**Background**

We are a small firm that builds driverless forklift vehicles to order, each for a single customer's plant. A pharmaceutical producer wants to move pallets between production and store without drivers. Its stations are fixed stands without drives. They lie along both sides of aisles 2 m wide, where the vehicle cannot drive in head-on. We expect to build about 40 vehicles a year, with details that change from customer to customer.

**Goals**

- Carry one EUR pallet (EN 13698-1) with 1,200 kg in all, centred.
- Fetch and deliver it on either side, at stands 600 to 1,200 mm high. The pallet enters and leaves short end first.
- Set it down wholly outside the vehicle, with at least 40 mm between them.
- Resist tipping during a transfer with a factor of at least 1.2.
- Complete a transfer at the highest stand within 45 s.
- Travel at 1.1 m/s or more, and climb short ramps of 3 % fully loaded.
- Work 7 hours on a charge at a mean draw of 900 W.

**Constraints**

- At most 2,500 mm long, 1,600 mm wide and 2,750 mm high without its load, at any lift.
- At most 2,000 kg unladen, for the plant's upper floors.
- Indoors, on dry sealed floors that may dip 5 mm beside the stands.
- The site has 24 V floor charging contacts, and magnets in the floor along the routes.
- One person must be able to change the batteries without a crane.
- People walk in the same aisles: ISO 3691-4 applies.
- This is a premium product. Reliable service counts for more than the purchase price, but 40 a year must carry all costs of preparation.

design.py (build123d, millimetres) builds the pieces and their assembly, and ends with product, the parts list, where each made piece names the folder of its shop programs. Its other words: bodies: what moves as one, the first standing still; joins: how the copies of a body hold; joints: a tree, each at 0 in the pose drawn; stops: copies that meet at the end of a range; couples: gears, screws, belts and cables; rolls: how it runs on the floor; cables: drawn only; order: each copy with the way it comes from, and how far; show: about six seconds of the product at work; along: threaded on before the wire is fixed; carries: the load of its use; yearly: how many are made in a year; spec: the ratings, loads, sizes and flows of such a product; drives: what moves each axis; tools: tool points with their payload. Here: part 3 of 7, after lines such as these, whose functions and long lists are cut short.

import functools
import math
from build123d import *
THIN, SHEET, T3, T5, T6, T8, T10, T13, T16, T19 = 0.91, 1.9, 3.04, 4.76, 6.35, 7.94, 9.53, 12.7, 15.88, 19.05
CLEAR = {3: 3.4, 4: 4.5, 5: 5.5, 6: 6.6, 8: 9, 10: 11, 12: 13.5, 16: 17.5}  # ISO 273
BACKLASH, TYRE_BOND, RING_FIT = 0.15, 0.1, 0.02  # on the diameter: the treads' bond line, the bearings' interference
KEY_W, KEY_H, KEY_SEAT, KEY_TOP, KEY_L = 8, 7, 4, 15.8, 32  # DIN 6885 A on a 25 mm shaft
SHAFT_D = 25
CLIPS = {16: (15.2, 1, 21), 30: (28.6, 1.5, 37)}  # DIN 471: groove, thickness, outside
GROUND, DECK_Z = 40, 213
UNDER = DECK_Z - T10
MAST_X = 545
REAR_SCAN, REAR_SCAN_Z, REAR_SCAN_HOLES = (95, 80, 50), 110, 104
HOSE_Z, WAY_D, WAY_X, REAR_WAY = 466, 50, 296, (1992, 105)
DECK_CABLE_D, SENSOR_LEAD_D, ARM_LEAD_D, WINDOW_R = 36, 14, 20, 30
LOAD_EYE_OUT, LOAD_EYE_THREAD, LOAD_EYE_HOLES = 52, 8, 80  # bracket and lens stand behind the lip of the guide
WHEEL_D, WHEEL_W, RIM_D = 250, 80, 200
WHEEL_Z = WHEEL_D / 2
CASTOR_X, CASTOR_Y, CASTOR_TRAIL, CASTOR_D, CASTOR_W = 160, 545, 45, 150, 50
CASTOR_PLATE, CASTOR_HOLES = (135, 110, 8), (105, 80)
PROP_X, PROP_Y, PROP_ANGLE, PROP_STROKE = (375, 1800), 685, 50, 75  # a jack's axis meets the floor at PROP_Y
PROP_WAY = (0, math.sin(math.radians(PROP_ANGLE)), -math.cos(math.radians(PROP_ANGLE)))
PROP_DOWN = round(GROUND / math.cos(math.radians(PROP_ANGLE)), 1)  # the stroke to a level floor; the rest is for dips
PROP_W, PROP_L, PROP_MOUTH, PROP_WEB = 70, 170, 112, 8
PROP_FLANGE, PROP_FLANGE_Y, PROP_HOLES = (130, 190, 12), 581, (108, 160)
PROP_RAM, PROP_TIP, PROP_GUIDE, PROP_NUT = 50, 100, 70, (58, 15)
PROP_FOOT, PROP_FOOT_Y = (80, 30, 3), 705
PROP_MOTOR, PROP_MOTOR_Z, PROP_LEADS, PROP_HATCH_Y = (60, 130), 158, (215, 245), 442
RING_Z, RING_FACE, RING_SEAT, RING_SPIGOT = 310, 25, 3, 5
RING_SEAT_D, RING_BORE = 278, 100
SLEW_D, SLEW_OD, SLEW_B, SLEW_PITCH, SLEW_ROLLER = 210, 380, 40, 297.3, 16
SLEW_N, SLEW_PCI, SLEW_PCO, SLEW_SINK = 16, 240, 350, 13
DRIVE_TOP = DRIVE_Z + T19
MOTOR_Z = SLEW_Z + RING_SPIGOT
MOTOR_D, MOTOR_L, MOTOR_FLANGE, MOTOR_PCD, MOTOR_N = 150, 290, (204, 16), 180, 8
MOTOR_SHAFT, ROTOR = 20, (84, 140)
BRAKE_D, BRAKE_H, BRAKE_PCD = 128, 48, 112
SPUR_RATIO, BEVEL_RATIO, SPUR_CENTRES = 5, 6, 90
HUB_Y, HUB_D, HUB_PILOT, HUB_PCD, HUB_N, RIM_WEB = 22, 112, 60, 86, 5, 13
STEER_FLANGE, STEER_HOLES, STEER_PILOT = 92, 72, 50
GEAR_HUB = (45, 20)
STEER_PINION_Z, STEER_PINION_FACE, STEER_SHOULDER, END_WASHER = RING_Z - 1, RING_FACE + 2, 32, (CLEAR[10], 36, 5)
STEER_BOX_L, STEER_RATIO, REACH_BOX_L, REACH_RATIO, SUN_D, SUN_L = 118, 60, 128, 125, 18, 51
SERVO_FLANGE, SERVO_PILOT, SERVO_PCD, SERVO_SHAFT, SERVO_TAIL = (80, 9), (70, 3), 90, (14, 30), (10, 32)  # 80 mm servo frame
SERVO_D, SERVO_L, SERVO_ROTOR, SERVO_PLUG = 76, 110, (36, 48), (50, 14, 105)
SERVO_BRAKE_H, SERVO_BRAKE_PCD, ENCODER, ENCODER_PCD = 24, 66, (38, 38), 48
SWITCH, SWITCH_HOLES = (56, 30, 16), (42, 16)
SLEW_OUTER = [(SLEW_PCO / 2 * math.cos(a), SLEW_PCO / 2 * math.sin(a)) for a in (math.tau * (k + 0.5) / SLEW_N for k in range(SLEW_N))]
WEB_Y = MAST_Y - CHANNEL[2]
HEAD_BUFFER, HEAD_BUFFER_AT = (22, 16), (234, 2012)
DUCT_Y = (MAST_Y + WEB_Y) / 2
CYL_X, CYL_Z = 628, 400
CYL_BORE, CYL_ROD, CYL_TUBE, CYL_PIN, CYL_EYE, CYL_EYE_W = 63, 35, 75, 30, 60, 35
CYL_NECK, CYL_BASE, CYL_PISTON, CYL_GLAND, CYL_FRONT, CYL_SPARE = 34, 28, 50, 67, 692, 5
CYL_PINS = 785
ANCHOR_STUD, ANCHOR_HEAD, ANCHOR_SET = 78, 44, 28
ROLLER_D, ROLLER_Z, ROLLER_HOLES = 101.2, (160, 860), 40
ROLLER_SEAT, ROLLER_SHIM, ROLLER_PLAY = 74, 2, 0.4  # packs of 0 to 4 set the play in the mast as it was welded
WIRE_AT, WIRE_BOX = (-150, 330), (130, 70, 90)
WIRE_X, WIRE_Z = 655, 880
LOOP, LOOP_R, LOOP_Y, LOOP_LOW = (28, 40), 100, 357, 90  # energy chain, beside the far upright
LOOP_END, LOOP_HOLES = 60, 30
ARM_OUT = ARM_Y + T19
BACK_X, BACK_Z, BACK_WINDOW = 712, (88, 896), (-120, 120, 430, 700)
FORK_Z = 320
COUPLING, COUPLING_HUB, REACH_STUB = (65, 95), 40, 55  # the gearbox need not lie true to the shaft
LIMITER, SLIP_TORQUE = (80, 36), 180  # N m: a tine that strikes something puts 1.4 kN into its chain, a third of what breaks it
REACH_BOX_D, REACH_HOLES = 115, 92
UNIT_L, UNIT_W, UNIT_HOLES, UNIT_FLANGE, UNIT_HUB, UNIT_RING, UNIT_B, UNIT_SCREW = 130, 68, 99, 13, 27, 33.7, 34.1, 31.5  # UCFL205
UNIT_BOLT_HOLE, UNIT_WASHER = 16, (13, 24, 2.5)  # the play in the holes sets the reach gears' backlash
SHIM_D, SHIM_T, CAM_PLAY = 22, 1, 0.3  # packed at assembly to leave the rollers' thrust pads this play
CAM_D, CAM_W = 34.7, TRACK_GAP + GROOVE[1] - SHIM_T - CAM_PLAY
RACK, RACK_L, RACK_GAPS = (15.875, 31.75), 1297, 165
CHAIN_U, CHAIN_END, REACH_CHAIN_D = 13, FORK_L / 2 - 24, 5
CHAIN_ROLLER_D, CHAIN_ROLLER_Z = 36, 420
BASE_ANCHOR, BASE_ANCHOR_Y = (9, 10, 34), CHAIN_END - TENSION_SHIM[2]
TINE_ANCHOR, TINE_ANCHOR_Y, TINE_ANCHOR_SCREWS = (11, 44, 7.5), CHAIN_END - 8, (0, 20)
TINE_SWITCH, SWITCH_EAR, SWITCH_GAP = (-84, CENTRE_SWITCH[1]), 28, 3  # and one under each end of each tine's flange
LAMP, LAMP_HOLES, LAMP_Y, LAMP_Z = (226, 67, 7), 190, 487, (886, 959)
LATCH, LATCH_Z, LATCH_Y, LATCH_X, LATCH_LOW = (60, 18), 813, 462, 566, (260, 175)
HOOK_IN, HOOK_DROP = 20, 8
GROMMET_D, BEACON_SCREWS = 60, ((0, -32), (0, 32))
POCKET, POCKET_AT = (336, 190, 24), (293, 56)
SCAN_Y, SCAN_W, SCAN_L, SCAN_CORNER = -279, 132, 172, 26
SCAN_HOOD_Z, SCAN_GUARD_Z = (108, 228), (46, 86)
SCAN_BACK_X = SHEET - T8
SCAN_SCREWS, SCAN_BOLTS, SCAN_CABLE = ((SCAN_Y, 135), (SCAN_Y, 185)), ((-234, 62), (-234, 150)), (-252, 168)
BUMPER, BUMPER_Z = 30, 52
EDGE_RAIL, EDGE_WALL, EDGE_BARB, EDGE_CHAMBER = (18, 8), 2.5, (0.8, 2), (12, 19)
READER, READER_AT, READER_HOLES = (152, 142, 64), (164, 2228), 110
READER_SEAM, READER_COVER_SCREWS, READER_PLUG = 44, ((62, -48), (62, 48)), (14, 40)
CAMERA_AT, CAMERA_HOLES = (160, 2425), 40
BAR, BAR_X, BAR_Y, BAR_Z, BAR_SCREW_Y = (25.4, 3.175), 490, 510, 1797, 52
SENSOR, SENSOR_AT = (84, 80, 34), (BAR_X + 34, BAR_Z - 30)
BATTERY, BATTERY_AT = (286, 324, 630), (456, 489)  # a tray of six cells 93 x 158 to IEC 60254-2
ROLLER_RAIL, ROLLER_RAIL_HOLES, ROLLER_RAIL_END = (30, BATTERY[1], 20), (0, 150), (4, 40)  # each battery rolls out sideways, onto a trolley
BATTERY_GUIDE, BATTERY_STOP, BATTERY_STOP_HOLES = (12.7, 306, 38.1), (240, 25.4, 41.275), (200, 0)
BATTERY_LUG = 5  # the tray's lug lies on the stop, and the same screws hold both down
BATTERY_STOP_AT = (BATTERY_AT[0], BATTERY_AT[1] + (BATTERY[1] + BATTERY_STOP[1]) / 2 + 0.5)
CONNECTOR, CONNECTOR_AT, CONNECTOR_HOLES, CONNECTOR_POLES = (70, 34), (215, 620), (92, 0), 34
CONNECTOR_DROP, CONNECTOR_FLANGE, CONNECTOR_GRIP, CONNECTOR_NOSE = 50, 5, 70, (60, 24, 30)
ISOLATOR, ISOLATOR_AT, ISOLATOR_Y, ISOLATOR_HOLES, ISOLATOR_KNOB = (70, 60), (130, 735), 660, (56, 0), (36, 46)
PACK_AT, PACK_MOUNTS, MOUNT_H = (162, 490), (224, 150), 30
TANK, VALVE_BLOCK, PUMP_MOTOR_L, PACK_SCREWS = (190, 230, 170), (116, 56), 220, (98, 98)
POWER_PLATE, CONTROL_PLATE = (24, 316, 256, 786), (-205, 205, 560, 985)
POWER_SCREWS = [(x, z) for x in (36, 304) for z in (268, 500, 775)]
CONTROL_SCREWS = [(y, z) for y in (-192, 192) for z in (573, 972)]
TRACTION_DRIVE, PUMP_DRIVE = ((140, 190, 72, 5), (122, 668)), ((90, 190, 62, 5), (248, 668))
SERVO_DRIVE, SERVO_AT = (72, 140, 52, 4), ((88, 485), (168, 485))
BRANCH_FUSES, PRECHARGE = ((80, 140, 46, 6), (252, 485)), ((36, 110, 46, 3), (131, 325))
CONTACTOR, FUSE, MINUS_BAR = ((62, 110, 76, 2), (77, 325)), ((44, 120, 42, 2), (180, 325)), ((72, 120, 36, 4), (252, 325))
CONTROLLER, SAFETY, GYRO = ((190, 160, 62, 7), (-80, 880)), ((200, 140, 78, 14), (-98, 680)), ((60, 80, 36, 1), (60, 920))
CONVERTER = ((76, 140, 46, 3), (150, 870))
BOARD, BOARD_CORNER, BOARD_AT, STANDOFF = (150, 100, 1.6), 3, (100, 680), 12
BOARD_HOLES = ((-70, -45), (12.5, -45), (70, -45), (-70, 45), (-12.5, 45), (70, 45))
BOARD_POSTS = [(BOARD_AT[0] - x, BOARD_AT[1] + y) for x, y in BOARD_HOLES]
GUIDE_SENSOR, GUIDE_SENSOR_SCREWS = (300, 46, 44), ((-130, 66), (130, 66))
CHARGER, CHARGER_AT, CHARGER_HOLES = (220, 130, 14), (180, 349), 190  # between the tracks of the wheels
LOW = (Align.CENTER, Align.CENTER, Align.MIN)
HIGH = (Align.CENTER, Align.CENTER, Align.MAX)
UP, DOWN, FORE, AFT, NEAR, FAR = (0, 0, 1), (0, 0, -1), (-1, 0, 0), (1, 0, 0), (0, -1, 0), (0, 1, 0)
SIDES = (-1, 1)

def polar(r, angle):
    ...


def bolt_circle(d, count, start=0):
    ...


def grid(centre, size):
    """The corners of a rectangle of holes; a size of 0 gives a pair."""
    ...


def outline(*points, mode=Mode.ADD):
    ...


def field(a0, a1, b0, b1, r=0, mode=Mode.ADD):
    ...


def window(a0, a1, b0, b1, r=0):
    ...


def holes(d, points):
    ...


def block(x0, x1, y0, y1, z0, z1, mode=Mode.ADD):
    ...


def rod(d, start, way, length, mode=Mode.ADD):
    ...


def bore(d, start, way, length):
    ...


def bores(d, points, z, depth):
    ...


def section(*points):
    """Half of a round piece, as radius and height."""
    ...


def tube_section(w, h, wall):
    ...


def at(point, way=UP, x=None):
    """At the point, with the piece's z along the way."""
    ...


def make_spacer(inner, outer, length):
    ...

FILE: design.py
def make_sensor_rail():
    with BuildPart() as rail:
        extrude(tube_section(BAR[0], *BAR), amount=BAR_Y, both=True)
        for s in SIDES:
            bore(CLEAR[8], (BAR[0] / 2, 0, s * BAR_SCREW_Y), FORE, BAR[0] / 2)
            bore(14, (-BAR[0] / 2, 0, s * BAR_SCREW_Y), AFT, BAR[0] / 2)  # the head passes, and clamps the rear wall alone
        bore(13, (BAR[0] / 2, 0, -DUCT_Y), FORE, BAR[0] / 2)  # the sensors' leads leave here
    return rail.part


def make_rail_spacer():
    return make_spacer(CLEAR[8], 19.05, MAST_X - BAR_X - BAR[0] / 2)


def make_sensor_plate():
    with BuildPart() as plate:
        with BuildSketch():
            field(BAR_X - 20, BAR_X + 34, SENSOR_AT[1] - SENSOR[1] / 2 + 2, BAR_Z + 17, 4)
            holes(CLEAR[4], sensor_screws())
            holes(10, [(BAR_X, BAR_Z - 2)])
        extrude(amount=T3)
    return plate.part


def sensor_screws():
    return grid((BAR_X + 24, SENSOR_AT[1]), (0, 52))


# ================================================================ electrical plates
def device_holes(size, centre):
    w, h = size[:2]
    return grid(centre, (w - 24 if w > 95 else 0, h - 16))


def power_devices():
    return [TRACTION_DRIVE, PUMP_DRIVE, *[(SERVO_DRIVE, c) for c in SERVO_AT], BRANCH_FUSES, CONTACTOR, PRECHARGE, FUSE, MINUS_BAR]


def make_power_plate():
    with BuildPart() as plate:
        with BuildSketch():
            field(*POWER_PLATE, 6)
            holes(CLEAR[6], POWER_SCREWS)
            holes(5, [p for device in power_devices() for p in device_holes(*device)])
        extrude(amount=T8)
    return plate.part


def make_control_plate():
    with BuildPart() as plate:
        with BuildSketch():
            field(*CONTROL_PLATE, 6)
            holes(CLEAR[6], CONTROL_SCREWS)
            holes(5, [p for device in (CONTROLLER, SAFETY, GYRO, CONVERTER) for p in device_holes(*device)])
            holes(3, BOARD_POSTS)
        extrude(amount=T8)
    return plate.part


def make_relay_board():
    with BuildPart() as board:
        with BuildSketch():
            RectangleRounded(*BOARD[:2], BOARD_CORNER)
            holes(3.2, BOARD_HOLES)
        extrude(amount=BOARD[2])
    return board.part


# ================================================================ standard parts
CAP = {3: (5.5, 2.5), 4: (7, 3), 5: (8.5, 4), 6: (10, 5), 8: (13, 6), 10: (16, 8), 12: (18, 10)}  # ISO 4762: head, key
BUTTON = {4: (7.6, 2.2, 2.5), 5: (9.5, 2.75, 3), 6: (10.5, 3.3, 4), 8: (14, 4.4, 5)}  # ISO 7380: head, height, key
HEX = {10: (16, 6.4), 12: (18, 7.5), 16: (24, 10)}  # ISO 4017: across flats, height


def hexagon(flats, z, height, mode=Mode.ADD):
    with BuildSketch(Plane.XY.offset(z)) as face:
        RegularPolygon(flats / 2, 6, major_radius=False)
    extrude(face.sketch, amount=height, mode=mode)


def shank(d, length):
    return [(0, -length), (d / 2 - 0.1 * d, -length), (d / 2, 0.1 * d - length)]


@functools.cache
def make_cap_screw(d, length):
    head, key = CAP[d]
    with BuildPart() as screw:
        revolve(section(*shank(d, length), (d / 2, 0), (head / 2, 0), (head / 2, 0.9 * d), (head / 2 - 0.1 * d, d), (0, d)), Axis.Z)
        hexagon(key, 0.45 * d, d, Mode.SUBTRACT)
    return screw.part


@functools.cache
def make_button_screw(d, length):
    head, high, key = BUTTON[d]
    with BuildPart() as screw:
        revolve(section(*shank(d, length), (d / 2, 0), (head / 2, 0), (head / 2, 0.15 * high), (0.42 * head, 0.6 * high), (0.62 * key, high), (0, high)), Axis.Z)
        hexagon(key, 0.4 * high, high, Mode.SUBTRACT)
    return screw.part


@functools.cache
def make_countersunk_screw(d, length):
    with BuildPart() as screw:
        revolve(section(*shank(d, length), (d / 2, -0.62 * d), (1.12 * d, 0), (0, 0)), Axis.Z)
        hexagon(BUTTON[d][2], -0.44 * d, d, Mode.SUBTRACT)
    return screw.part


@functools.cache
def make_set_screw(d, length):
    with BuildPart() as screw:
        revolve(section(*shank(d, length), (d / 2, 0), (0, 0)), Axis.Z)
        hexagon(d / 2, -0.55 * d, d, Mode.SUBTRACT)
    return screw.part


@functools.cache
def make_bolt(d, length):
    with BuildPart() as bolt:
        revolve(section(*shank(d, length), (d / 2, 0), (0, 0)), Axis.Z)
        hexagon(HEX[d][0], 0, HEX[d][1])
    return bolt.part


@functools.cache
def make_nut(d, flats, height):
    with BuildPart() as nut:
        hexagon(flats, 0, height)
        bore(d, (0, 0, 0), UP, height)
    return nut.part


@functools.cache
def make_circlip(d):
    groove, t, outside = CLIPS[d]
    with BuildPart() as clip:
        with BuildSketch():
            Circle(outside / 2)
            holes(groove, [(0, 0)])
            window(0, outside, -d / 12, d / 12)
        extrude(amount=t)
    return clip.part


def make_key():
    with BuildPart() as key:
        with BuildSketch():
            SlotOverall(KEY_L, KEY_W)
        extrude(amount=KEY_H)
    return key.part


def make_dowel(d, length):
    with BuildPart() as dowel:
        Cylinder(d / 2, length, align=LOW)
        chamfer(dowel.edges().filter_by(GeomType.CIRCLE), 0.1 * d)
    return dowel.part


def make_inner_ring(d, outside, width):
    return make_spacer(d, d + 0.32 * (outside - d), width)


@functools.cache
def make_outer_ring(d, outside, width):
    race, seal = (d + 0.32 * (outside - d)) / 2 + 0.05, (d + 0.72 * (outside - d)) / 2
    with BuildPart() as ring:
        revolve(section((race, 0.4), (seal, 0.4), (seal, 0), (outside / 2, 0), (outside / 2, width), (seal, width), (seal, width - 0.4), (race, width - 0.4)), Axis.Z)
    return ring.part


def make_eye_bolt():
    with BuildPart() as eye:
        Cylinder(15, 10, align=LOW)
        rod(12, (0, 0, 0), DOWN, 20)
        with Locations(at((0, 0, 26), FAR)):
            Torus(21, 6)
    return eye.part


def make_standoff():
    with BuildPart() as standoff:
        hexagon(5.5, 0, STANDOFF)
        rod(3, (0, 0, 0), DOWN, 6)
        bore(3, (0, 0, STANDOFF), DOWN, 7)
    return standoff.part


# ================================================================ bought: running gear and steered drive
def make_tyre():
    with BuildPart() as tyre:
        Cylinder(WHEEL_D / 2, WHEEL_W)
        fillet(tyre.edges().filter_by(GeomType.CIRCLE), 6)
        Hole(RIM_D / 2)
    return tyre.part


def make_castor_plate():
    with BuildPart() as plate:
        with BuildSketch():
            RectangleRounded(*CASTOR_PLATE[:2], 10)
            holes(CLEAR[10], grid((0, 0), CASTOR_HOLES))
        extrude(amount=-CASTOR_PLATE[2])
        rod(90, (0, 0, -CASTOR_PLATE[2]), DOWN, 10)
        rod(30, (0, 0, -CASTOR_PLATE[2]), DOWN, 28)
    return plate.part


def make_castor_fork():
    top, axle, leg = -CASTOR_PLATE[2] - 10.1, CASTOR_D / 2 - UNDER, CASTOR_W / 2 + 2
    with BuildPart() as fork:
        with BuildSketch(Plane.XZ):
            outline((-42, top - 12), (48, top - 12), (CASTOR_TRAIL + 20, axle - 5), (CASTOR_TRAIL + 8, axle - 20), (CASTOR_TRAIL - 20, axle - 12))
        extrude(amount=leg + 4.5, both=True)
        block(-60, 90, -leg, leg, top - 24, axle - 30, Mode.SUBTRACT)
        rod(94, (0, 0, top), DOWN, 14)
        bore(30.1, (0, 0, top), DOWN, 18)
        rod(20, (CASTOR_TRAIL, -leg, axle), FAR, 2 * leg)
        rod(26, (-20, 0, top - 24), FORE, 50)  # spring
        rod(14, (-70, 0, top - 24), FORE, 12)  # preload screw
    return fork.part


def make_castor_wheel():
    with BuildPart() as wheel:
        Cylinder(CASTOR_D / 2, CASTOR_W)
        fillet(wheel.edges().filter_by(GeomType.CIRCLE), 5)
        Cylinder(24, CASTOR_W + 3.6)
        Hole(10.05)
    return wheel.part


def up_the_prop(distance, aside=0):
    """A point of a jack: so far up its axis from the floor, and so far over the axis."""
    _, out, down = PROP_WAY
    return Vector(0, -down, out) * aside - Vector(PROP_WAY) * distance


def make_prop_case():
    """Its origin is where its axis meets the floor, and +y is outward. The flange bears on the deck beside the leg's outer wall."""
    wide, long, thick = PROP_FLANGE
    middle, mouth, inward = PROP_FLANGE_Y - PROP_Y, up_the_prop(PROP_MOUTH), -Vector(PROP_WAY)
    rim, lip, root = middle + long / 2, up_the_prop(PROP_MOUTH, PROP_W / 2), up_the_prop(PROP_MOUTH + PROP_L)
    with BuildPart() as case:
        with BuildSketch(Plane(at(mouth, inward))):
            RectangleRounded(PROP_W, PROP_W, 6)
        extrude(amount=PROP_L)
        split(bisect_by=Plane.XY.offset(UNDER), keep=Keep.BOTTOM)
        with BuildSketch(Plane.XY.offset(UNDER)):
            field(-wide / 2, wide / 2, rim - long, rim, 5)
            holes(CLEAR[8], grid((0, middle), PROP_HOLES))
        extrude(amount=-thick)
        for x in (-PROP_W / 2, PROP_W / 2):
            with BuildSketch(Plane.YZ.offset(x)):
                outline((mouth.Y, mouth.Z), (lip.Y, lip.Z), (rim, UNDER - thick), (root.Y + 2 * thick, UNDER - thick), (root.Y, root.Z))
            extrude(amount=PROP_WEB / 2, both=True)
        rod(PROP_MOTOR[0], (0, rim - 2, PROP_MOTOR_Z), NEAR, PROP_MOTOR[1])
        bore(PROP_RAM + 0.1, mouth, inward, PROP_GUIDE)
        bore(PROP_NUT[0] + 0.2, up_the_prop(PROP_MOUTH + PROP_GUIDE), inward, PROP_STROKE + PROP_NUT[1])
    return case.part


def make_prop_ram():
    wide, long, toe = PROP_FOOT
    nut, sole = PROP_MOUTH + PROP_GUIDE + PROP_STROKE, PROP_FOOT_Y - PROP_Y - PROP_DOWN * PROP_WAY[1]
    heel, instep = (up_the_prop(PROP_TIP, s * (PROP_RAM / 2 + 0.5)) for s in SIDES)
    with BuildPart() as ram:
        with BuildSketch(Plane.YZ):
            outline((heel.Y, heel.Z), (sole - long / 2, GROUND), (sole + long / 2, GROUND), (sole + long / 2, GROUND + toe), (instep.Y, instep.Z))
        extrude(amount=wide / 2, both=True)
        rod(PROP_RAM, up_the_prop(nut), PROP_WAY, nut - PROP_TIP + 1)
        rod(PROP_NUT[0], up_the_prop(nut + PROP_NUT[1]), PROP_WAY, PROP_NUT[1])
    return ram.part


def make_slew_outer_ring():
    p, h, c = SLEW_PITCH / 2 + 0.25, SLEW_ROLLER * 0.707, SLEW_B / 2
    with BuildPart() as ring:
        revolve(section((p, 0), (SLEW_OD / 2, 0), (SLEW_OD / 2, SLEW_B), (p, SLEW_B), (p, c + h), (p + h, c), (p, c - h)), Axis.Z)
        bores(14, SLEW_OUTER, 0, SLEW_B)
        bores(20, SLEW_OUTER, 0, SLEW_SINK)
    return ring.part


def make_slew_inner_ring():
    p, h, c = SLEW_PITCH / 2, SLEW_ROLLER * 0.707, SLEW_B / 2
    with BuildPart() as ring:
        revolve(section((SLEW_D / 2, 0), (p - 0.25, 0), (p - 0.25, c - h), (p, c - h), (p + h, c), (p, c + h), (p - 0.25, c + h), (p - 0.25, SLEW_B), (SLEW_D / 2, SLEW_B)), Axis.Z)
        bores(12, bolt_circle(SLEW_PCI, SLEW_N), 0, SLEW_B)
    return ring.part


SPUR_Z, CROWN_Y, CROWN_D = (RING_Z - 40, RING_Z - 22), SPUR_CENTRES - 13, 156
SPUR_D = 2 * SPUR_CENTRES / (SPUR_RATIO + 1)


def make_gearbox_casing():
    with BuildPart() as casing:
        rod(MOTOR_FLANGE[0], (0, 0, RING_Z), DOWN, 18)
        rod(RING_BORE - 0.04, (0, 0, RING_Z), UP, 6)
        rod(100, (0, 0, RING_Z - 4), DOWN, 44)
        rod(SPUR_RATIO * SPUR_D + 18, (0, SPUR_CENTRES, RING_Z - 14), DOWN, 34)
        rod(84, (0, SPUR_CENTRES, WHEEL_Z), UP, SPUR_Z[0] - WHEEL_Z)
        rod(CROWN_D + 26, (0, WHEEL_W / 2 + 6, WHEEL_Z), FAR, 104)
        rod(124, (0, HUB_Y + 13.2, WHEEL_Z), FAR, 20)
        bore(SPUR_RATIO * SPUR_D + 4, (0, SPUR_CENTRES, SPUR_Z[0] - 0.2), UP, 20)
        bore(32.1, (0, 0, SPUR_Z[0] - 0.2), UP, 60)
        bore(32.1, (0, SPUR_CENTRES, WHEEL_Z + 60), UP, SPUR_Z[0] - WHEEL_Z - 60)
        bore(CROWN_D + 8, (0, CROWN_Y - 15.2, WHEEL_Z), FAR, 66)
        bore(50.1, (0, HUB_Y, WHEEL_Z), FAR, 122)
        bores(10, bolt_circle(MOTOR_PCD, MOTOR_N, 22.5), RING_Z - 17, 17)
    return casing.part


def make_gearbox_input():
    with BuildPart() as pinion:
        rod(SPUR_D - 0.6, (0, 0, SPUR_Z[0]), UP, 22)
        rod(32, (0, 0, SPUR_Z[1] + 3), UP, 40)
        bore(MOTOR_SHAFT - RING_FIT, (0, 0, RING_Z - 10), UP, 40)
    return pinion.part


def make_gearbox_layshaft():
    with BuildPart() as shaft:
        rod(SPUR_RATIO * SPUR_D, (0, SPUR_CENTRES, SPUR_Z[0]), UP, SPUR_Z[1] - SPUR_Z[0])
        rod(32, (0, SPUR_CENTRES, SPUR_Z[0]), DOWN, SPUR_Z[0] - WHEEL_Z - CROWN_D / 2 - 3)
        rod(CROWN_D / BEVEL_RATIO - 1, (0, SPUR_CENTRES, WHEEL_Z + CROWN_D / 2 - 22), UP, 30)
    return shaft.part


def make_gearbox_output():
    with BuildPart() as hub:
        rod(HUB_PILOT, (0, HUB_Y, 0), NEAR, 10)
        rod(HUB_D, (0, HUB_Y, 0), FAR, 13)
        rod(50, (0, HUB_Y, 0), FAR, 121)
        rod(CROWN_D, (0, CROWN_Y, 0), NEAR, 15)
        for x, z in bolt_circle(HUB_PCD, HUB_N):
            bore(12, (x, HUB_Y, z), FAR, 13)
    return hub.part


def make_motor_stator():
    with BuildPart() as stator:
        Cylinder(MOTOR_FLANGE[0] / 2, MOTOR_FLANGE[1], align=LOW)
        rod(RING_BORE - 0.04, (0, 0, 0), DOWN, 5)
        Cylinder(MOTOR_D / 2, MOTOR_L, align=LOW)
        block(-22, 22, 60, 104, MOTOR_L - 70, MOTOR_L - 10)  # terminals
        bore(ROTOR[0] + 1, (0, 0, 50), UP, MOTOR_L - 90)
        bore(MOTOR_SHAFT + 0.1, (0, 0, -5), UP, MOTOR_L + 5)
        bores(CLEAR[10], bolt_circle(MOTOR_PCD, MOTOR_N, 22.5), 0, MOTOR_FLANGE[1])
        bores(6, bolt_circle(BRAKE_PCD, 3), MOTOR_L - 15, 15)
    return stator.part


def make_motor_rotor():
    with BuildPart() as rotor:
        rod(MOTOR_SHAFT, (0, 0, RING_Z - 8 - MOTOR_Z), UP, MOTOR_Z - RING_Z + 8 + MOTOR_L + BRAKE_H - 6)
        rod(ROTOR[0], (0, 0, (MOTOR_L - ROTOR[1]) / 2), UP, ROTOR[1])
        rod(40, (0, 0, 50.2), UP, MOTOR_L - 90.4)
        rod(SERVO_TAIL[0], (0, 0, MOTOR_L), UP, BRAKE_H + 24)
    return rotor.part


def make_brake():
    with BuildPart() as brake:
        Cylinder(BRAKE_D / 2, BRAKE_H, align=LOW)
        chamfer(brake.edges().group_by(Axis.Z)[-1], 1)
        bore(MOTOR_SHAFT + 0.1, (0, 0, 0), UP, BRAKE_H - 4)
        bore(SERVO_TAIL[0] + 0.1, (0, 0, 0), UP, BRAKE_H)
        bores(CLEAR[6], bolt_circle(BRAKE_PCD, 3), 0, BRAKE_H)
        bores(3, bolt_circle(ENCODER_PCD, 2), BRAKE_H - 8, 8)
    return brake.part


def motor_seat(z, turn=0):
    """The top of a planetary gearbox: a flange for the servo motor, and the way down to its sun."""
    with BuildSketch(Plane.XY.offset(z)) as flange:
        RectangleRounded(SERVO_FLANGE[0], SERVO_FLANGE[0], 6, rotation=turn)
        holes(6, bolt_circle(SERVO_PCD, 4, 45 + turn))
    extrude(flange.sketch, amount=-12)
    bore(SERVO_PILOT[0] + 0.04, (0, 0, z), DOWN, SERVO_PILOT[1] + 0.5)
    bore(32, (0, 0, z), DOWN, SUN_L + 1)


def make_sun():
    with BuildPart() as sun:
        rod(30, (0, 0, -6), DOWN, SERVO_SHAFT[1] - 2)
        rod(SUN_D, (0, 0, -6), DOWN, SUN_L + 8)
        bore(SERVO_SHAFT[0] - RING_FIT, (0, 0, 0), DOWN, SERVO_SHAFT[1] + 1)
    return sun.part

def make_servo_stator():
    x, half, top = SERVO_PLUG
    with BuildPart() as stator:
        with BuildSketch():
            RectangleRounded(SERVO_FLANGE[0], SERVO_FLANGE[0], 6)
            holes(CLEAR[6], bolt_circle(SERVO_PCD, 4, 45))
        extrude(amount=SERVO_FLANGE[1])
        rod(SERVO_PILOT[0], (0, 0, 0), DOWN, SERVO_PILOT[1])
        Cylinder(SERVO_D / 2, SERVO_L, align=LOW)
        block(30, x + 12, -half, half, top - 35, top)
        bore(SERVO_ROTOR[0] + 1, (0, 0, 20), UP, SERVO_L - 40)
        bore(SERVO_SHAFT[0] + 0.1, (0, 0, -SERVO_PILOT[1]), UP, 30)
        bore(SERVO_TAIL[0] + 0.1, (0, 0, 0), UP, SERVO_L)
        bores(4, bolt_circle(SERVO_BRAKE_PCD, 3, 90), SERVO_L - 10, 10)
        bores(3, bolt_circle(ENCODER_PCD, 2), SERVO_L - 8, 8)
    return stator.part


def make_servo_rotor():
    with BuildPart() as rotor:
        rod(SERVO_SHAFT[0], (0, 0, -SERVO_SHAFT[1]), UP, SERVO_SHAFT[1] + 30)
        rod(22, (0, 0, 20.2), UP, SERVO_L - 40.4)
        rod(SERVO_ROTOR[0], (0, 0, (SERVO_L - SERVO_ROTOR[1]) / 2), UP, SERVO_ROTOR[1])
        rod(SERVO_TAIL[0], (0, 0, 0), UP, SERVO_L + SERVO_TAIL[1])
    return rotor.part


def make_servo_brake():
    with BuildPart() as brake:
        Cylinder(SERVO_D / 2, SERVO_BRAKE_H, align=LOW)
        Hole(SERVO_TAIL[0] / 2 + 0.05)
        bores(CLEAR[4], bolt_circle(SERVO_BRAKE_PCD, 3, 90), 0, SERVO_BRAKE_H)
        bores(3, bolt_circle(ENCODER_PCD, 2), SERVO_BRAKE_H - 8, 8)
    return brake.part


def make_servo_encoder():
    with BuildPart() as encoder:
        with BuildSketch():
            SlotCenterToCenter(ENCODER_PCD, 10)
            holes(CLEAR[3], bolt_circle(ENCODER_PCD, 2))
        extrude(amount=3)
        Cylinder(ENCODER[0] / 2, ENCODER[1], align=LOW)
        chamfer(encoder.edges().group_by(Axis.Z)[-1], 2)
        bore(SERVO_TAIL[0] + 0.1, (0, 0, 0), UP, SERVO_TAIL[1] + 2)
    return encoder.part


def make_steering_case():
    with BuildPart() as case:
        with BuildSketch():
            RectangleRounded(STEER_FLANGE, STEER_FLANGE, 8)
            holes(CLEAR[8], grid((0, 0), (STEER_HOLES, STEER_HOLES)))
        extrude(amount=12)
        rod(STEER_PILOT, (0, 0, 0), DOWN, 16)
        Cylinder(SERVO_FLANGE[0] / 2 - 0.5, STEER_BOX_L, align=LOW)
        motor_seat(STEER_BOX_L, 45)
        bore(SHAFT_D + 0.1, (0, 0, -16), UP, 30)
        bore(64, (0, 0, 14), UP, STEER_BOX_L - SUN_L - 14.8)
    return case.part


STEER_KEY_Z = RING_Z + RING_FACE + 1


def make_steering_output():
    with BuildPart() as shaft:
        rod(SHAFT_D, (0, 0, 20), DOWN, DRIVE_TOP + 20 - RING_Z)
        rod(STEER_SHOULDER, (0, 0, STEER_PINION_Z + STEER_PINION_FACE + GEAR_HUB[1] - DRIVE_TOP), UP, 20)
        bore(10, (0, 0, RING_Z - DRIVE_TOP), UP, 22)
        rod(62, (0, 0, 14.2), UP, STEER_BOX_L - SUN_L - 15.2)  # planet carriers
        bore(SUN_D + 0.4, (0, 0, STEER_BOX_L - SUN_L), DOWN, 15)
        with BuildSketch(Plane(at((SHAFT_D / 2, 0, STEER_KEY_Z - DRIVE_TOP), AFT, UP))):
            SlotOverall(KEY_L, KEY_W)
        extrude(amount=-KEY_SEAT, mode=Mode.SUBTRACT)
    return shaft.part


def make_proximity_switch():
    with BuildPart() as switch:
        with BuildSketch():
            field(0, SWITCH[0], -SWITCH[1] / 2, SWITCH[1] / 2, 2)
            holes(CLEAR[4], grid((SWITCH_HOLES[0], 0), (0, SWITCH_HOLES[1])))
        extrude(amount=SWITCH[2])
    return switch.part


# ================================================================ bought: lift and forks
def cylinder_eye(z, way):
    with BuildPart() as eye:
        rod(CYL_EYE, (0, -CYL_EYE_W / 2, z), FAR, CYL_EYE_W)
        block(-0.4 * CYL_EYE, 0.4 * CYL_EYE, -CYL_EYE_W / 2, CYL_EYE_W / 2, z, z + way * CYL_NECK)
        bore(CYL_PIN + 0.1, (0, -CYL_EYE_W / 2, z), FAR, CYL_EYE_W)
    return eye.part


CYL_PORTS, PORT_D, PORT_X = (HOSE_Z - CYL_Z, CYL_FRONT - CYL_GLAND), 16.7, -CYL_TUBE / 2 - 10  # G 3/8


def make_cylinder_barrel():
    with BuildPart() as barrel:
        rod(CYL_TUBE, (0, 0, CYL_NECK), UP, CYL_FRONT - CYL_NECK)
        chamfer(barrel.edges().filter_by(GeomType.CIRCLE), 2)
        for z in CYL_PORTS:
            rod(PORT_D + 8, (0, 0, z), FORE, -PORT_X)
            bore(PORT_D, (PORT_X, 0, z), AFT, 12)
        bore(CYL_BORE, (0, 0, CYL_NECK + CYL_BASE), UP, CYL_FRONT - CYL_GLAND - CYL_NECK - CYL_BASE)
        bore(CYL_ROD + 0.1, (0, 0, CYL_FRONT), DOWN, CYL_GLAND)
        add(cylinder_eye(0, 1))
    return barrel.part


def make_cylinder_rod():
    tail = CYL_NECK + CYL_BASE + CYL_SPARE
    with BuildPart() as ram:
        rod(CYL_BORE - 0.1, (0, 0, tail), UP, CYL_PISTON)
        rod(CYL_ROD, (0, 0, tail), UP, CYL_PINS - CYL_NECK + 2 - tail)
        add(cylinder_eye(CYL_PINS, -1))
    return ram.part


def make_port_fitting(length):
    with BuildPart() as fitting:
        hexagon(22, 0, length)
        rod(PORT_D, (0, 0, 0), DOWN, 10)
    return fitting.part


def make_chain_anchor():
    with BuildPart() as anchor:
        rod(16, (0, 0, 0), DOWN, ANCHOR_STUD)
        Box(20, 20, ANCHOR_HEAD, align=LOW)
        bore(5, (0, -10, ANCHOR_HEAD - 10), FAR, 20)
    return anchor.part


def make_combined_roller():
    r, seat, tip = ROLLER_D / 2, ROLLER_SEAT / 2, WEB_Y - T3 - ARM_OUT - ROLLER_SHIM - ROLLER_PLAY
    with BuildPart() as roller:
        revolve(section((0, -17), (11.5, -17), (12.48, -16), (12.48, 0), (seat, 0), (seat, 9), (r - 2, 9), (r, 11), (r, 35), (r - 2, 37), (22, 37), (20, tip), (0, tip)), Axis.Z)
        bores(10, grid((0, 0), (ROLLER_HOLES, ROLLER_HOLES)), 0, 16)
    return roller.part


def make_roller_shim():
    with BuildPart() as shim:
        with BuildSketch():
            Circle(ROLLER_SEAT / 2)
            holes(SHAFT_D + 0.5, [(0, 0)])
            holes(CLEAR[10], grid((0, 0), (ROLLER_HOLES, ROLLER_HOLES)))
        extrude(amount=ROLLER_SHIM)
    return shim.part


def make_loop_end():
    with BuildPart() as end:
        Box(LOOP[1], LOOP_END, LOOP[0], align=LOW)
        block(4 - LOOP[1] / 2, LOOP[1] / 2 - 4, -LOOP_END, LOOP_END, 4, LOOP[0], Mode.SUBTRACT)
        bores(CLEAR[5], grid((0, 0), (0, LOOP_HOLES)), 0, 4)
    return end.part


def make_head_buffer():
    with BuildPart() as buffer:
        Cylinder(HEAD_BUFFER[0] / 2, HEAD_BUFFER[1], align=LOW)
        fillet(buffer.edges().group_by(Axis.Z)[-1], 3)
        rod(6, (0, 0, 0), DOWN, 15)
    return buffer.part


def make_wire_encoder():
    long, wide, high = WIRE_BOX
    with BuildPart() as encoder:
        Box(wide, high, long, align=LOW)
        fillet(encoder.edges().filter_by(Axis.X).group_by(Axis.Z)[-1], 12)
        with BuildSketch():
            RectangleRounded(40, high + 38, 5)
            holes(CLEAR[6], grid((0, 0), (0, high + 20)))
        extrude(amount=5)
    return encoder.part


def make_wire_stud():
    with BuildPart() as stud:
        hexagon(13, 0, BACK_X - WIRE_X + 6)
        rod(8, (0, 0, 0), DOWN, 11)
    return stud.part


def make_cam_roller(d, length, collar=0):
    r, shoulder, top = CAM_D / 2, SHIM_D / 2, collar + CAM_W
    with BuildPart() as roller:
        revolve(section(*shank(d, length), (d / 2, 0), (shoulder, 0), (shoulder, collar + 1), (r, collar + 1), (r, top - 1.5), (r - 1, top - 0.5), (10, top - 0.5), (10, top), (0, top)), Axis.Z)
        hexagon(6, top - 5, 5, Mode.SUBTRACT)
    return roller.part


def make_chain_roller():
    r, wide = CHAIN_ROLLER_D / 2, 2 * CHAIN_U - RACK[0] - 1
    with BuildPart() as roller:
        revolve(section((0, -12), (4, -12), (4, 0), (8, 0), (8, 1), (r, 1), (r, wide), (0, wide)), Axis.Z)
        hexagon(4, wide - 4, 4, Mode.SUBTRACT)
    return roller.part


def make_base_anchor():
    with BuildPart() as anchor:
        Box(*BASE_ANCHOR, align=LOW)
        bore(5, (0, 0, 0), UP, 24)
    return anchor.part


def make_tine_anchor():
    with BuildPart() as anchor:
        Box(*TINE_ANCHOR, align=LOW)
        bores(5, grid((0, 0), TINE_ANCHOR_SCREWS), 0, TINE_ANCHOR[2])
    return anchor.part


def make_reach_case():
    r = REACH_BOX_D / 2 - 2
    with BuildPart() as case:
        with BuildSketch():
            RectangleRounded(REACH_BOX_D, REACH_BOX_D, 8)
            holes(CLEAR[8], grid((0, 0), (REACH_HOLES, REACH_HOLES)))
        extrude(amount=12)
        revolve(section((0, 12), (r, 12), (r, 96), (r - 6, 102), (38, 102), (38, REACH_BOX_L), (0, REACH_BOX_L)), Axis.Z)
        motor_seat(REACH_BOX_L)
        bore(48.1, (0, 0, 0), UP, 56)
        bore(84, (0, 0, 55.8), UP, 20.4)
    return case.part


def make_reach_output():
    with BuildPart() as shaft:
        rod(48, (0, 0, -6), UP, 66)
        rod(82, (0, 0, 56), UP, 20)  # planet carriers
        rod(SHAFT_D, (0, 0, 0), DOWN, REACH_STUB)
        bore(SUN_D + 0.4, (0, 0, REACH_BOX_L - SUN_L), DOWN, 15)
        with BuildSketch(Plane(at((SHAFT_D / 2, 0, COUPLING_HUB / 2 - REACH_STUB), AFT, UP))):
            SlotOverall(KEY_L, KEY_W)
        extrude(amount=-KEY_SEAT, mode=Mode.SUBTRACT)
    return shaft.part


COUPLING_SCREWS = [(COUPLING[0] / 2, 0, z) for z in (COUPLING_HUB / 2, COUPLING[1] - COUPLING_HUB / 2)]


def make_coupling():
    d, long = COUPLING
    with BuildPart() as coupling:
        Cylinder(d / 2, long, align=LOW)
        rod(LIMITER[0], (0, 0, (long - LIMITER[1]) / 2), UP, LIMITER[1])
        bore(SHAFT_D, (0, 0, 0), UP, long)
        block(0, KEY_TOP, -KEY_W / 2, KEY_W / 2, 0, long, Mode.SUBTRACT)
        for point in COUPLING_SCREWS:
            bore(6, point, FORE, d / 2)
    return coupling.part


def make_unit_housing():
    with BuildPart() as housing:
        with BuildSketch():
            Circle(UNIT_W / 2)
            outline((-UNIT_HOLES / 2, -14), (-10, -32), (10, -32), (UNIT_HOLES / 2, -14), (UNIT_HOLES / 2, 14), (10, 32), (-10, 32), (-UNIT_HOLES / 2, 14))
            with Locations(*grid((0, 0), (UNIT_HOLES, 0))):
                Circle((UNIT_L - UNIT_HOLES) / 2)
            holes(UNIT_BOLT_HOLE, grid((0, 0), (UNIT_HOLES, 0)))
        extrude(amount=UNIT_FLANGE)
        rod(UNIT_W - 6, (0, 0, 0), UP, UNIT_HUB)
        bore(UNIT_RING + 0.1, (0, 0, 0), UP, UNIT_HUB)
        bore(UNIT_RING + 8.1, (0, 0, 11.9), UP, 8.2)
    return housing.part


def make_unit_ring():
    with BuildPart() as ring:
        rod(UNIT_RING, (0, 0, 1.7), UP, UNIT_B)
        rod(UNIT_RING + 8, (0, 0, 12), UP, 8)  # the row of balls
        bore(SHAFT_D, (0, 0, 0), UP, 2 * UNIT_B)
        bore(6, (0, UNIT_RING / 2, UNIT_SCREW), NEAR, UNIT_RING / 2)
    return ring.part


def make_fork_switch(target):
    with BuildPart() as switch:
        rod(12, (0, 0, -16), UP, target - SWITCH_GAP - FORK_Z + 16)
        hexagon(17, -4, 4)
    return switch.part


# ================================================================ bought: supply and control
def make_battery_tray():
    """Its lug and its handle are on +y, the side to which it is drawn out."""
    long, wide, high = BATTERY
    with BuildPart() as tray:
        Box(long, wide, high, align=LOW)
        fillet(tray.edges().filter_by(Axis.Z), 5)
        with BuildSketch(Plane.XY.offset(BATTERY_STOP[2] - ROLLER_RAIL[2])):
            field(-BATTERY_STOP[0] / 2, BATTERY_STOP[0] / 2, 0, wide / 2 + BATTERY_STOP[1], 4)
            holes(CLEAR[8], grid((0, BATTERY_STOP_AT[1] - BATTERY_AT[1]), BATTERY_STOP_HOLES))
        extrude(amount=BATTERY_LUG)
        with BuildSketch(Plane.XY.offset(high / 2)):
            field(-75, 75, wide / 2 - 10, wide / 2 + 32, 8)
            window(-63, 63, 0, wide / 2 + 24, 4)
        extrude(amount=16)
        with Locations((0, 0, high)), GridLocations(long / 3 - 2, wide / 2 - 3, 3, 2):
            Box(long / 3 - 5, wide / 2 - 6, 6, align=LOW)  # six cells
            Cylinder(9, 12, align=LOW)  # valves
    return tray.part


def make_roller_rail():
    wide, long, high = ROLLER_RAIL
    with BuildPart() as rail:
        Box(wide, long, high - 4, align=LOW)
        block(3 - wide / 2, wide / 2 - 3, -long, long, 3, high, Mode.SUBTRACT)
        for y in range(-150, 151, 50):
            rod(16, (4 - wide / 2, y, high - 8), AFT, wide - 8)
            rod(6, (-wide / 2, y, high - 8), AFT, wide)
        block(-wide / 2, wide / 2, -long / 2 - ROLLER_RAIL_END[0], -long / 2, 0, ROLLER_RAIL_END[1])  # end stop
        bores(CLEAR[6], grid((0, 0), ROLLER_RAIL_HOLES), 0, 3)
    return rail.part


def connector_nose(play, mode):
    """What a battery's plug puts into its socket: the shroud of its two poles, and the ridge that latches it."""
    wide, thick, deep = (size + play for size in CONNECTOR_NOSE)
    block(-wide / 2, wide / 2, -thick / 2, thick / 2, CONNECTOR_FLANGE, CONNECTOR_FLANGE - deep, mode)
    block(-8 - play, 8 + play, -thick / 2 - 0.5, thick / 2 + 0.5, -15, -17 - play, mode)


def make_battery_socket():
    with BuildPart() as socket:
        with BuildSketch():
            RectangleRounded(CONNECTOR_HOLES[0] + 16, CONNECTOR[1] + 6, 5)
            holes(CLEAR[5], grid((0, 0), CONNECTOR_HOLES))
        extrude(amount=CONNECTOR_FLANGE)
        with BuildSketch():
            RectangleRounded(*CONNECTOR, 3)
        extrude(amount=-CONNECTOR_DROP)
        connector_nose(0.2, Mode.SUBTRACT)
    return socket.part


def make_battery_plug():
    with BuildPart() as plug:
        with BuildSketch(Plane.XY.offset(CONNECTOR_FLANGE)):
            RectangleRounded(*CONNECTOR, 6)
        extrude(amount=CONNECTOR_GRIP)
        connector_nose(0, Mode.ADD)
    return plug.part


def make_isolator():
    wide, deep = ISOLATOR
    with BuildPart() as isolator:
        Box(wide, wide, deep, align=HIGH)
        fillet(isolator.edges().filter_by(Axis.Z), 6)
        Cylinder(ISOLATOR_KNOB[0] / 2, ISOLATOR_KNOB[1] - 14, align=LOW)
        Box(10, ISOLATOR_KNOB[0] - 4, ISOLATOR_KNOB[1], align=LOW)
        for x in (-18, 18):
            rod(16, (x, 0, -deep), DOWN, 8)  # terminals
        bores(5, grid((0, 0), ISOLATOR_HOLES), -10, 10)
    return isolator.part


def make_battery_links():
    with BuildPart() as links:
        with BuildSketch(Plane.XY.offset(BATTERY[2] + 6)):
            with GridLocations(0, BATTERY[1] - 80, 1, 2):
                SlotOverall(BATTERY[0] - 50, 30)
            with Locations((40, 0)):
                Rectangle(26, BATTERY[1] - 80)
        extrude(amount=14)
    return links.part


def make_pack_mount():
    with BuildPart() as mount:
        Cylinder(20, MOUNT_H, align=LOW)
        rod(8, (0, 0, 0), DOWN, 9)
        bore(8, (0, 0, MOUNT_H), DOWN, 12)
    return mount.part


def make_pack_tank():
    with BuildPart() as tank:
        Box(*TANK, align=LOW)
        fillet(tank.edges().filter_by(Axis.Z), 18)
        with BuildSketch():
            RectangleRounded(PACK_MOUNTS[0] + 30, PACK_MOUNTS[1] + 40, 8)
            holes(CLEAR[8], grid((0, 0), PACK_MOUNTS))
        extrude(amount=6)
        rod(34, (60, -85, TANK[2]), UP, 24)  # filler with breather
        bores(8, grid((0, 0), PACK_SCREWS), TANK[2] - 18, 18)
    return tank.part


GAUGE_D, GAUGE_X, GAUGE_L = 13.2, 34, 50  # G 1/4, on the cylinder's side of the valves


def make_pack_block():
    wide, high = VALVE_BLOCK
    with BuildPart() as valves:
        Box(wide, wide, high, align=LOW)
        for y in (-26, 26):
            rod(36, (-wide / 2, y, high / 2), FORE, 56)  # coils of the seat valve and the lowering valve
        rod(22, (0, wide / 2, high / 2), FAR, 22)
        bore(GAUGE_D, (GAUGE_X, wide / 2, high / 2), NEAR, 13)
        bores(CLEAR[8], grid((0, 0), PACK_SCREWS), 0, high)
    return valves.part


def make_pressure_sensor():
    with BuildPart() as sensor:
        hexagon(19, 0, 10)
        rod(18, (0, 0, 0), UP, GAUGE_L)
        rod(GAUGE_D, (0, 0, 0), DOWN, 12)
    return sensor.part


def make_pack_motor():
    with BuildPart() as motor:
        Cylinder(57, PUMP_MOTOR_L, align=LOW)
        chamfer(motor.edges().group_by(Axis.Z)[-1], 6)
        Box(VALVE_BLOCK[0], VALVE_BLOCK[0], 10, align=LOW)
        bores(CLEAR[8], grid((0, 0), PACK_SCREWS), 0, 10)
        for x in (-26, 0, 26):
            rod(14, (x, 0, PUMP_MOTOR_L), UP, 14)
    return motor.part


@functools.cache
def make_device(size):
    """A boxed electrical unit with an ear at each end and a row of terminals on its face."""
    w, h, d, terminals = size
    with BuildPart() as device:
        with BuildSketch():
            RectangleRounded(w, h, 4)
            holes(CLEAR[5], device_holes(size, (0, 0)))
        extrude(amount=5)
        with BuildSketch():
            RectangleRounded(w, h - 32, 4)
        extrude(amount=d - 8)
        with Locations((0, h / 2 - 30, d - 8)), GridLocations((w - 8) / terminals, 0, terminals, 1):
            Cylinder(min(8, w / terminals / 3), 8, align=LOW)
    return device.part


def make_guide_sensor():
    with BuildPart() as sensor:
        with BuildSketch():
            field(-GUIDE_SENSOR[0] / 2, GUIDE_SENSOR[0] / 2, GROUND - 2, GROUND - 2 + GUIDE_SENSOR[1], 3)
            holes(CLEAR[6], GUIDE_SENSOR_SCREWS)
        extrude(amount=8)
        block(40 - GUIDE_SENSOR[0] / 2, GUIDE_SENSOR[0] / 2 - 40, GROUND - 2, GROUND - 2 + GUIDE_SENSOR[1], 0, GUIDE_SENSOR[2])
    return sensor.part


def make_charging_contacts():
    with BuildPart() as contacts:
        Box(*CHARGER[:2], CHARGER[2] - 3, align=LOW)
        with GridLocations(0, CHARGER[1] / 2, 1, 2):
            Box(CHARGER[0], 40, CHARGER[2], align=LOW)
        for s in SIDES:  # ramps for the sprung floor contacts
            split(bisect_by=Plane((s * CHARGER[0] / 2, 0, CHARGER[2] - 8), z_dir=(s * 0.2, 0, 1)), keep=Keep.BOTTOM)
        bores(12, grid((0, 0), (CHARGER_HOLES, 0)), 4, CHARGER[2])
        for x, y in grid((0, 0), (CHARGER_HOLES, 0)):
            bore(CLEAR[6], (x, y, 0), UP, CHARGER[2])
    return contacts.part


# ================================================================ bought: lamps, controls and sensors
def make_lamp_frame():
    with BuildPart() as frame:
        with BuildSketch():
            RectangleRounded(*LAMP[:2], 4)
        extrude(amount=LAMP[2])
        block(5 - LAMP[0] / 2, LAMP[0] / 2 - 5, 4 - LAMP[1] / 2, LAMP[1] / 2 - 4, LAMP[2] - 1.5, LAMP[2], Mode.SUBTRACT)
        for x, y in grid((0, 0), (LAMP_HOLES, 0)):
            bore(4, (x, y, 0), UP, LAMP[2])
    return frame.part


def make_lamp_lens():
    with BuildPart() as lens:
        block(5 - LAMP[0] / 2, LAMP[0] / 2 - 5, 4 - LAMP[1] / 2, LAMP[1] / 2 - 4, LAMP[2] - 1.5, LAMP[2] + 0.5)
    return lens.part


def make_latch():
    w, h = LATCH
    with BuildPart() as latch:
        with BuildSketch():
            RectangleRounded(w + 6, h + 4, 8)
        extrude(amount=2.5)
        with BuildSketch():
            RectangleRounded(w, h, 2)
        extrude(amount=-4)
        block(-20, 20, -h / 2, 0, 0, -HOOK_IN - 7)
        block(-20, 20, -h / 2 - HOOK_DROP, 0, -HOOK_IN, -HOOK_IN - 7)
        block(-22, 2, -6, 6, 2.5, -1, Mode.SUBTRACT)  # finger recess
    return latch.part


TAIL_BEAD = ((0, -18), (8, -18), (8.5, -16), (8, -16), (8, -13))  # the contact block clips over it


def make_stop_body():
    with BuildPart() as body:
        revolve(section(*TAIL_BEAD, (11, -13), (11, 0), (14.75, 0), (14.75, 10), (13.75, 11), (9.2, 11), (9.2, 5), (0, 5)), Axis.Z)
    return body.part


def make_stop_head():
    with BuildPart() as head:
        rod(40, (0, 0, 20), UP, 19)
        fillet(head.edges().group_by(Axis.Z)[-1], 9)
        rod(18.3, (0, 0, 10), UP, 12)
    return head.part


def make_contact_block():
    with BuildPart() as contacts:
        block(-14.75, 14.75, -14.75, 14.75, -13, -19)
        with Locations((0, 0, -19)), GridLocations(10, 0, 2, 1):
            Box(9.7, 38, 28, align=HIGH)
        revolve(section(*TAIL_BEAD, (0, -13)), Axis.Z, mode=Mode.SUBTRACT)
    return contacts.part


def make_key_switch():
    with BuildPart() as switch:
        revolve(section(*TAIL_BEAD, (11, -13), (11, 0), (21, 0), (21, 3), (15, 4), (15, 11), (0, 11)), Axis.Z)
        block(-4, 4, -19, 19, 11, 28)
    return switch.part


def make_pendant_socket():
    with BuildPart() as socket:
        revolve(section((0, -26), (11, -26), (11, 0), (28, 0), (28, 4), (25, 7), (22, 7), (22, 1), (0, 1)), Axis.Z)
    return socket.part


def make_socket_cap():
    with BuildPart() as cap:
        rod(44, (0, 0, 1), UP, 8)
        block(-3, 3, -12, 12, 9, 13)
    return cap.part


def make_receiver():
    with BuildPart() as receiver:
        Cylinder(17, 14, align=LOW)
        fillet(receiver.edges().group_by(Axis.Z)[-1], 6)
        rod(22, (0, 0, 0), DOWN, 20)
    return receiver.part


def make_beacon_base():
    with BuildPart() as base:
        Cylinder(50, 12, align=LOW)
        bores(4, BEACON_SCREWS, 0, 8)
    return base.part


def make_beacon_dome():
    with BuildPart() as dome:
        revolve(section((45, 12), (48, 12), (45, 52), (39, 60), (0, 61), (0, 58), (37.5, 57), (42, 51)), Axis.Z)
    return dome.part


def make_grommet(d, t):
    """For a hole d in a wall t thick."""
    r = d / 2
    with BuildPart() as grommet:
        revolve(section((r - 3, 3), (r + 3, 3), (r + 3, 0), (r, 0), (r, -t), (r + 1.2, -t), (r - 1, -t - 3), (r - 3, -t - 3)), Axis.Z)
    return grommet.part


def make_edge_trim(x0, x1, z0, z1):
    """Round a window in a centre wall."""
    with BuildPart() as trim:
        for lip, z, depth, mode in ((3, 3, 3, Mode.ADD), (0, 0, T10, Mode.ADD), (1.2, -T10, 2, Mode.ADD), (-3, 3, T10 + 5, Mode.SUBTRACT)):
            with BuildSketch(Plane.XY.offset(z)):
                RectangleRounded(x1 - x0 + 2 * lip, z1 - z0 + 2 * lip, WINDOW_R + lip)
            extrude(amount=-depth, mode=mode)
    return trim.part


def make_document_pocket():
    w, h, d = POCKET
    with BuildPart() as pocket:
        block(-w / 2, w / 2, 0, h, 0, d)
        fillet(pocket.edges().filter_by(Axis.Z).group_by(Axis.Y)[0], 6)
        block(3 - w / 2, w / 2 - 3, 6, h, 2, d - 2, Mode.SUBTRACT)
        with BuildSketch(Plane.XY.offset(d)):
            outline((-36, h), (36, h), (0, h - 52))
            for x, y, angle in ((-72, 52, 42), (0, 30, 90), (72, 52, -42)):
                with Locations((x, y)):
                    SlotOverall(34 + abs(x) / 2, 7, rotation=angle)
        extrude(amount=-3, mode=Mode.SUBTRACT)
    return pocket.part


def make_job_papers():
    with BuildPart() as papers:
        block(-148.5, 148.5, 6, 216, 2, 4)
    return papers.part


SCANNER_X, SCANNER_Z = 62 - SCAN_L, (SCAN_HOOD_Z[0] + 6, SCAN_HOOD_Z[1] - 10)


def make_scanner_body():
    with BuildPart() as body:
        block(SCANNER_X - 50, SCAN_BACK_X, SCAN_Y - 51, SCAN_Y + 51, *SCANNER_Z)
        chamfer(body.edges().filter_by(Axis.Z).group_by(Axis.X)[0], 18)
        for y, z in SCAN_SCREWS:
            bore(6, (SCAN_BACK_X, y, z), FORE, 12)
    return body.part


def make_scanner_window():
    with BuildPart() as optics:
        with Locations((SCANNER_X, SCAN_Y, SCANNER_Z[0])):
            Cone(38, 47, 50, align=HIGH)
    return optics.part


def make_rear_scanner():
    """Its z points aft from the rear beam, its y up."""
    deep, wide, high = REAR_SCAN
    with BuildPart() as body:
        Box(wide, high, deep, align=LOW)
        chamfer(body.edges().filter_by(Axis.Y).group_by(Axis.Z)[-1], 14)
        with BuildSketch():
            RectangleRounded(REAR_SCAN_HOLES + 18, high - 10, 4)
            holes(CLEAR[6], grid((0, 0), (REAR_SCAN_HOLES, 0)))
        extrude(amount=6)
    return body.part


def make_rear_scanner_window():
    with BuildPart() as optics:
        with Locations(at((0, REAR_SCAN[2] / 2, REAR_SCAN[0] - 38), FAR)):
            Cone(30, 36, 36, align=LOW)
    return optics.part


def edge_rail_section():
    """The outside of a safety edge's rail, with the barbs that hold the rubber."""
    (wide, high), (barb, land) = EDGE_RAIL, EDGE_BARB
    half = [(wide / 2, 0), (wide / 2, high - land), (wide / 2 + barb, high - land), (wide / 2, high)]
    with BuildSketch() as rail:
        outline(*half, *[(-a, b) for a, b in half[::-1]])
    return rail.sketch


def make_edge_rail(span, screws, lead=()):
    with BuildPart() as rail:
        with BuildSketch(Plane.YZ.offset(span[0])):
            add(edge_rail_section())
            window(2 - EDGE_RAIL[0] / 2, EDGE_RAIL[0] / 2 - 2, EDGE_WALL, EDGE_RAIL[1])
        extrude(amount=span[1] - span[0])
        for d, spots in ((CLEAR[6], screws), (8, lead)):
            for x in spots:
                bore(d, (x, 0, 0), UP, EDGE_WALL)
    return rail.part


def make_bumper(span):
    h = BUMPER / 2
    with BuildPart() as bumper:
        with BuildSketch(Plane.YZ.offset(span[0])) as profile:
            field(-h, h, 0, BUMPER)
            fillet(profile.vertices().group_by(Axis.Y)[-1], h - 3)
            add(edge_rail_section(), mode=Mode.SUBTRACT)
            holes(EDGE_CHAMBER[0], [(0, EDGE_CHAMBER[1])])
        extrude(amount=span[1] - span[0])
    return bumper.part


def make_load_eye():
    with BuildPart() as eye:
        Cylinder(17, 16, align=LOW)
        fillet(eye.edges().group_by(Axis.Z)[-1], 5)
        rod(18, (0, 0, 0), DOWN, LOAD_EYE_THREAD)  # the lens is at this end, toward the pallet
    return eye.part


def make_load_sensor():
    with BuildPart() as sensor:
        with BuildSketch():
            with Locations(SENSOR_AT):
                RectangleRounded(*SENSOR[:2], 9)
        extrude(amount=SENSOR[2])
        chamfer(sensor.edges().filter_by(Plane.XY), 2)
        for x, z in sensor_screws():
            bore(4, (x, z, 0), UP, SENSOR[2])
    return sensor.part


def make_reader_body():
    with BuildPart() as body:
        Box(*READER, align=LOW)
        fillet(body.edges().filter_by(Axis.Z), 6)
        block(-READER[0] / 2, 4 - READER[0] / 2, -5, 5, 8, READER[2], Mode.SUBTRACT)
        with BuildSketch(Plane.YZ.offset(READER_SEAM)):  # the seam of the terminal cover
            field(-READER[1], READER[1], 0, READER[2])
            window(1.5 - READER[1] / 2, READER[1] / 2 - 1.5, 0, READER[2] - 1.5)
        extrude(amount=2, mode=Mode.SUBTRACT)
        for x, y in READER_COVER_SCREWS:
            rod(9, (x, y, READER[2]), UP, 2.5)
        rod(READER_PLUG[0], (READER[0] / 2, -14, READER[2] - 12), AFT, READER_PLUG[1])
        for x, y in grid((-50, 0), (0, READER_HOLES)):
            bore(6, (x, y, 0), UP, 12)
    return body.part


def make_reader_bezel():
    w, h, d = READER
    with BuildPart() as bezel:
        with BuildSketch(Plane.XY.offset(d)):
            field(-w / 2, 34, 5 - h / 2, h / 2 - 5, 6)
            outline((-40, -28), (-28, -40), (34, -46), (34, 46), (-28, 40), (-40, 28), mode=Mode.SUBTRACT)
        extrude(amount=4)
    return bezel.part


def make_aerial():
    with BuildPart() as aerial:
        rod(16, (READER[0] / 2, 14, READER[2] - 12), AFT, 36)
        rod(9, (READER[0] / 2 + 27, 14, READER[2] - 12), (*polar(1, 82), 0), 150)
    return aerial.part


def make_top_camera():
    with BuildPart() as camera:
        block(-45, 45, -42, 42, 0, 80)
        chamfer(camera.edges().filter_by(Axis.X), 8)
        for d, x, length in ((78, -45, 42), (62, -87, 40), (46, -127, 35), (66, 112, 67)):
            rod(d, (x, 0, 40), FORE, length)
        for x, y in grid((0, 0), (0, CAMERA_HOLES)):
            bore(6, (x, y, 0), UP, 12)
    return camera.part
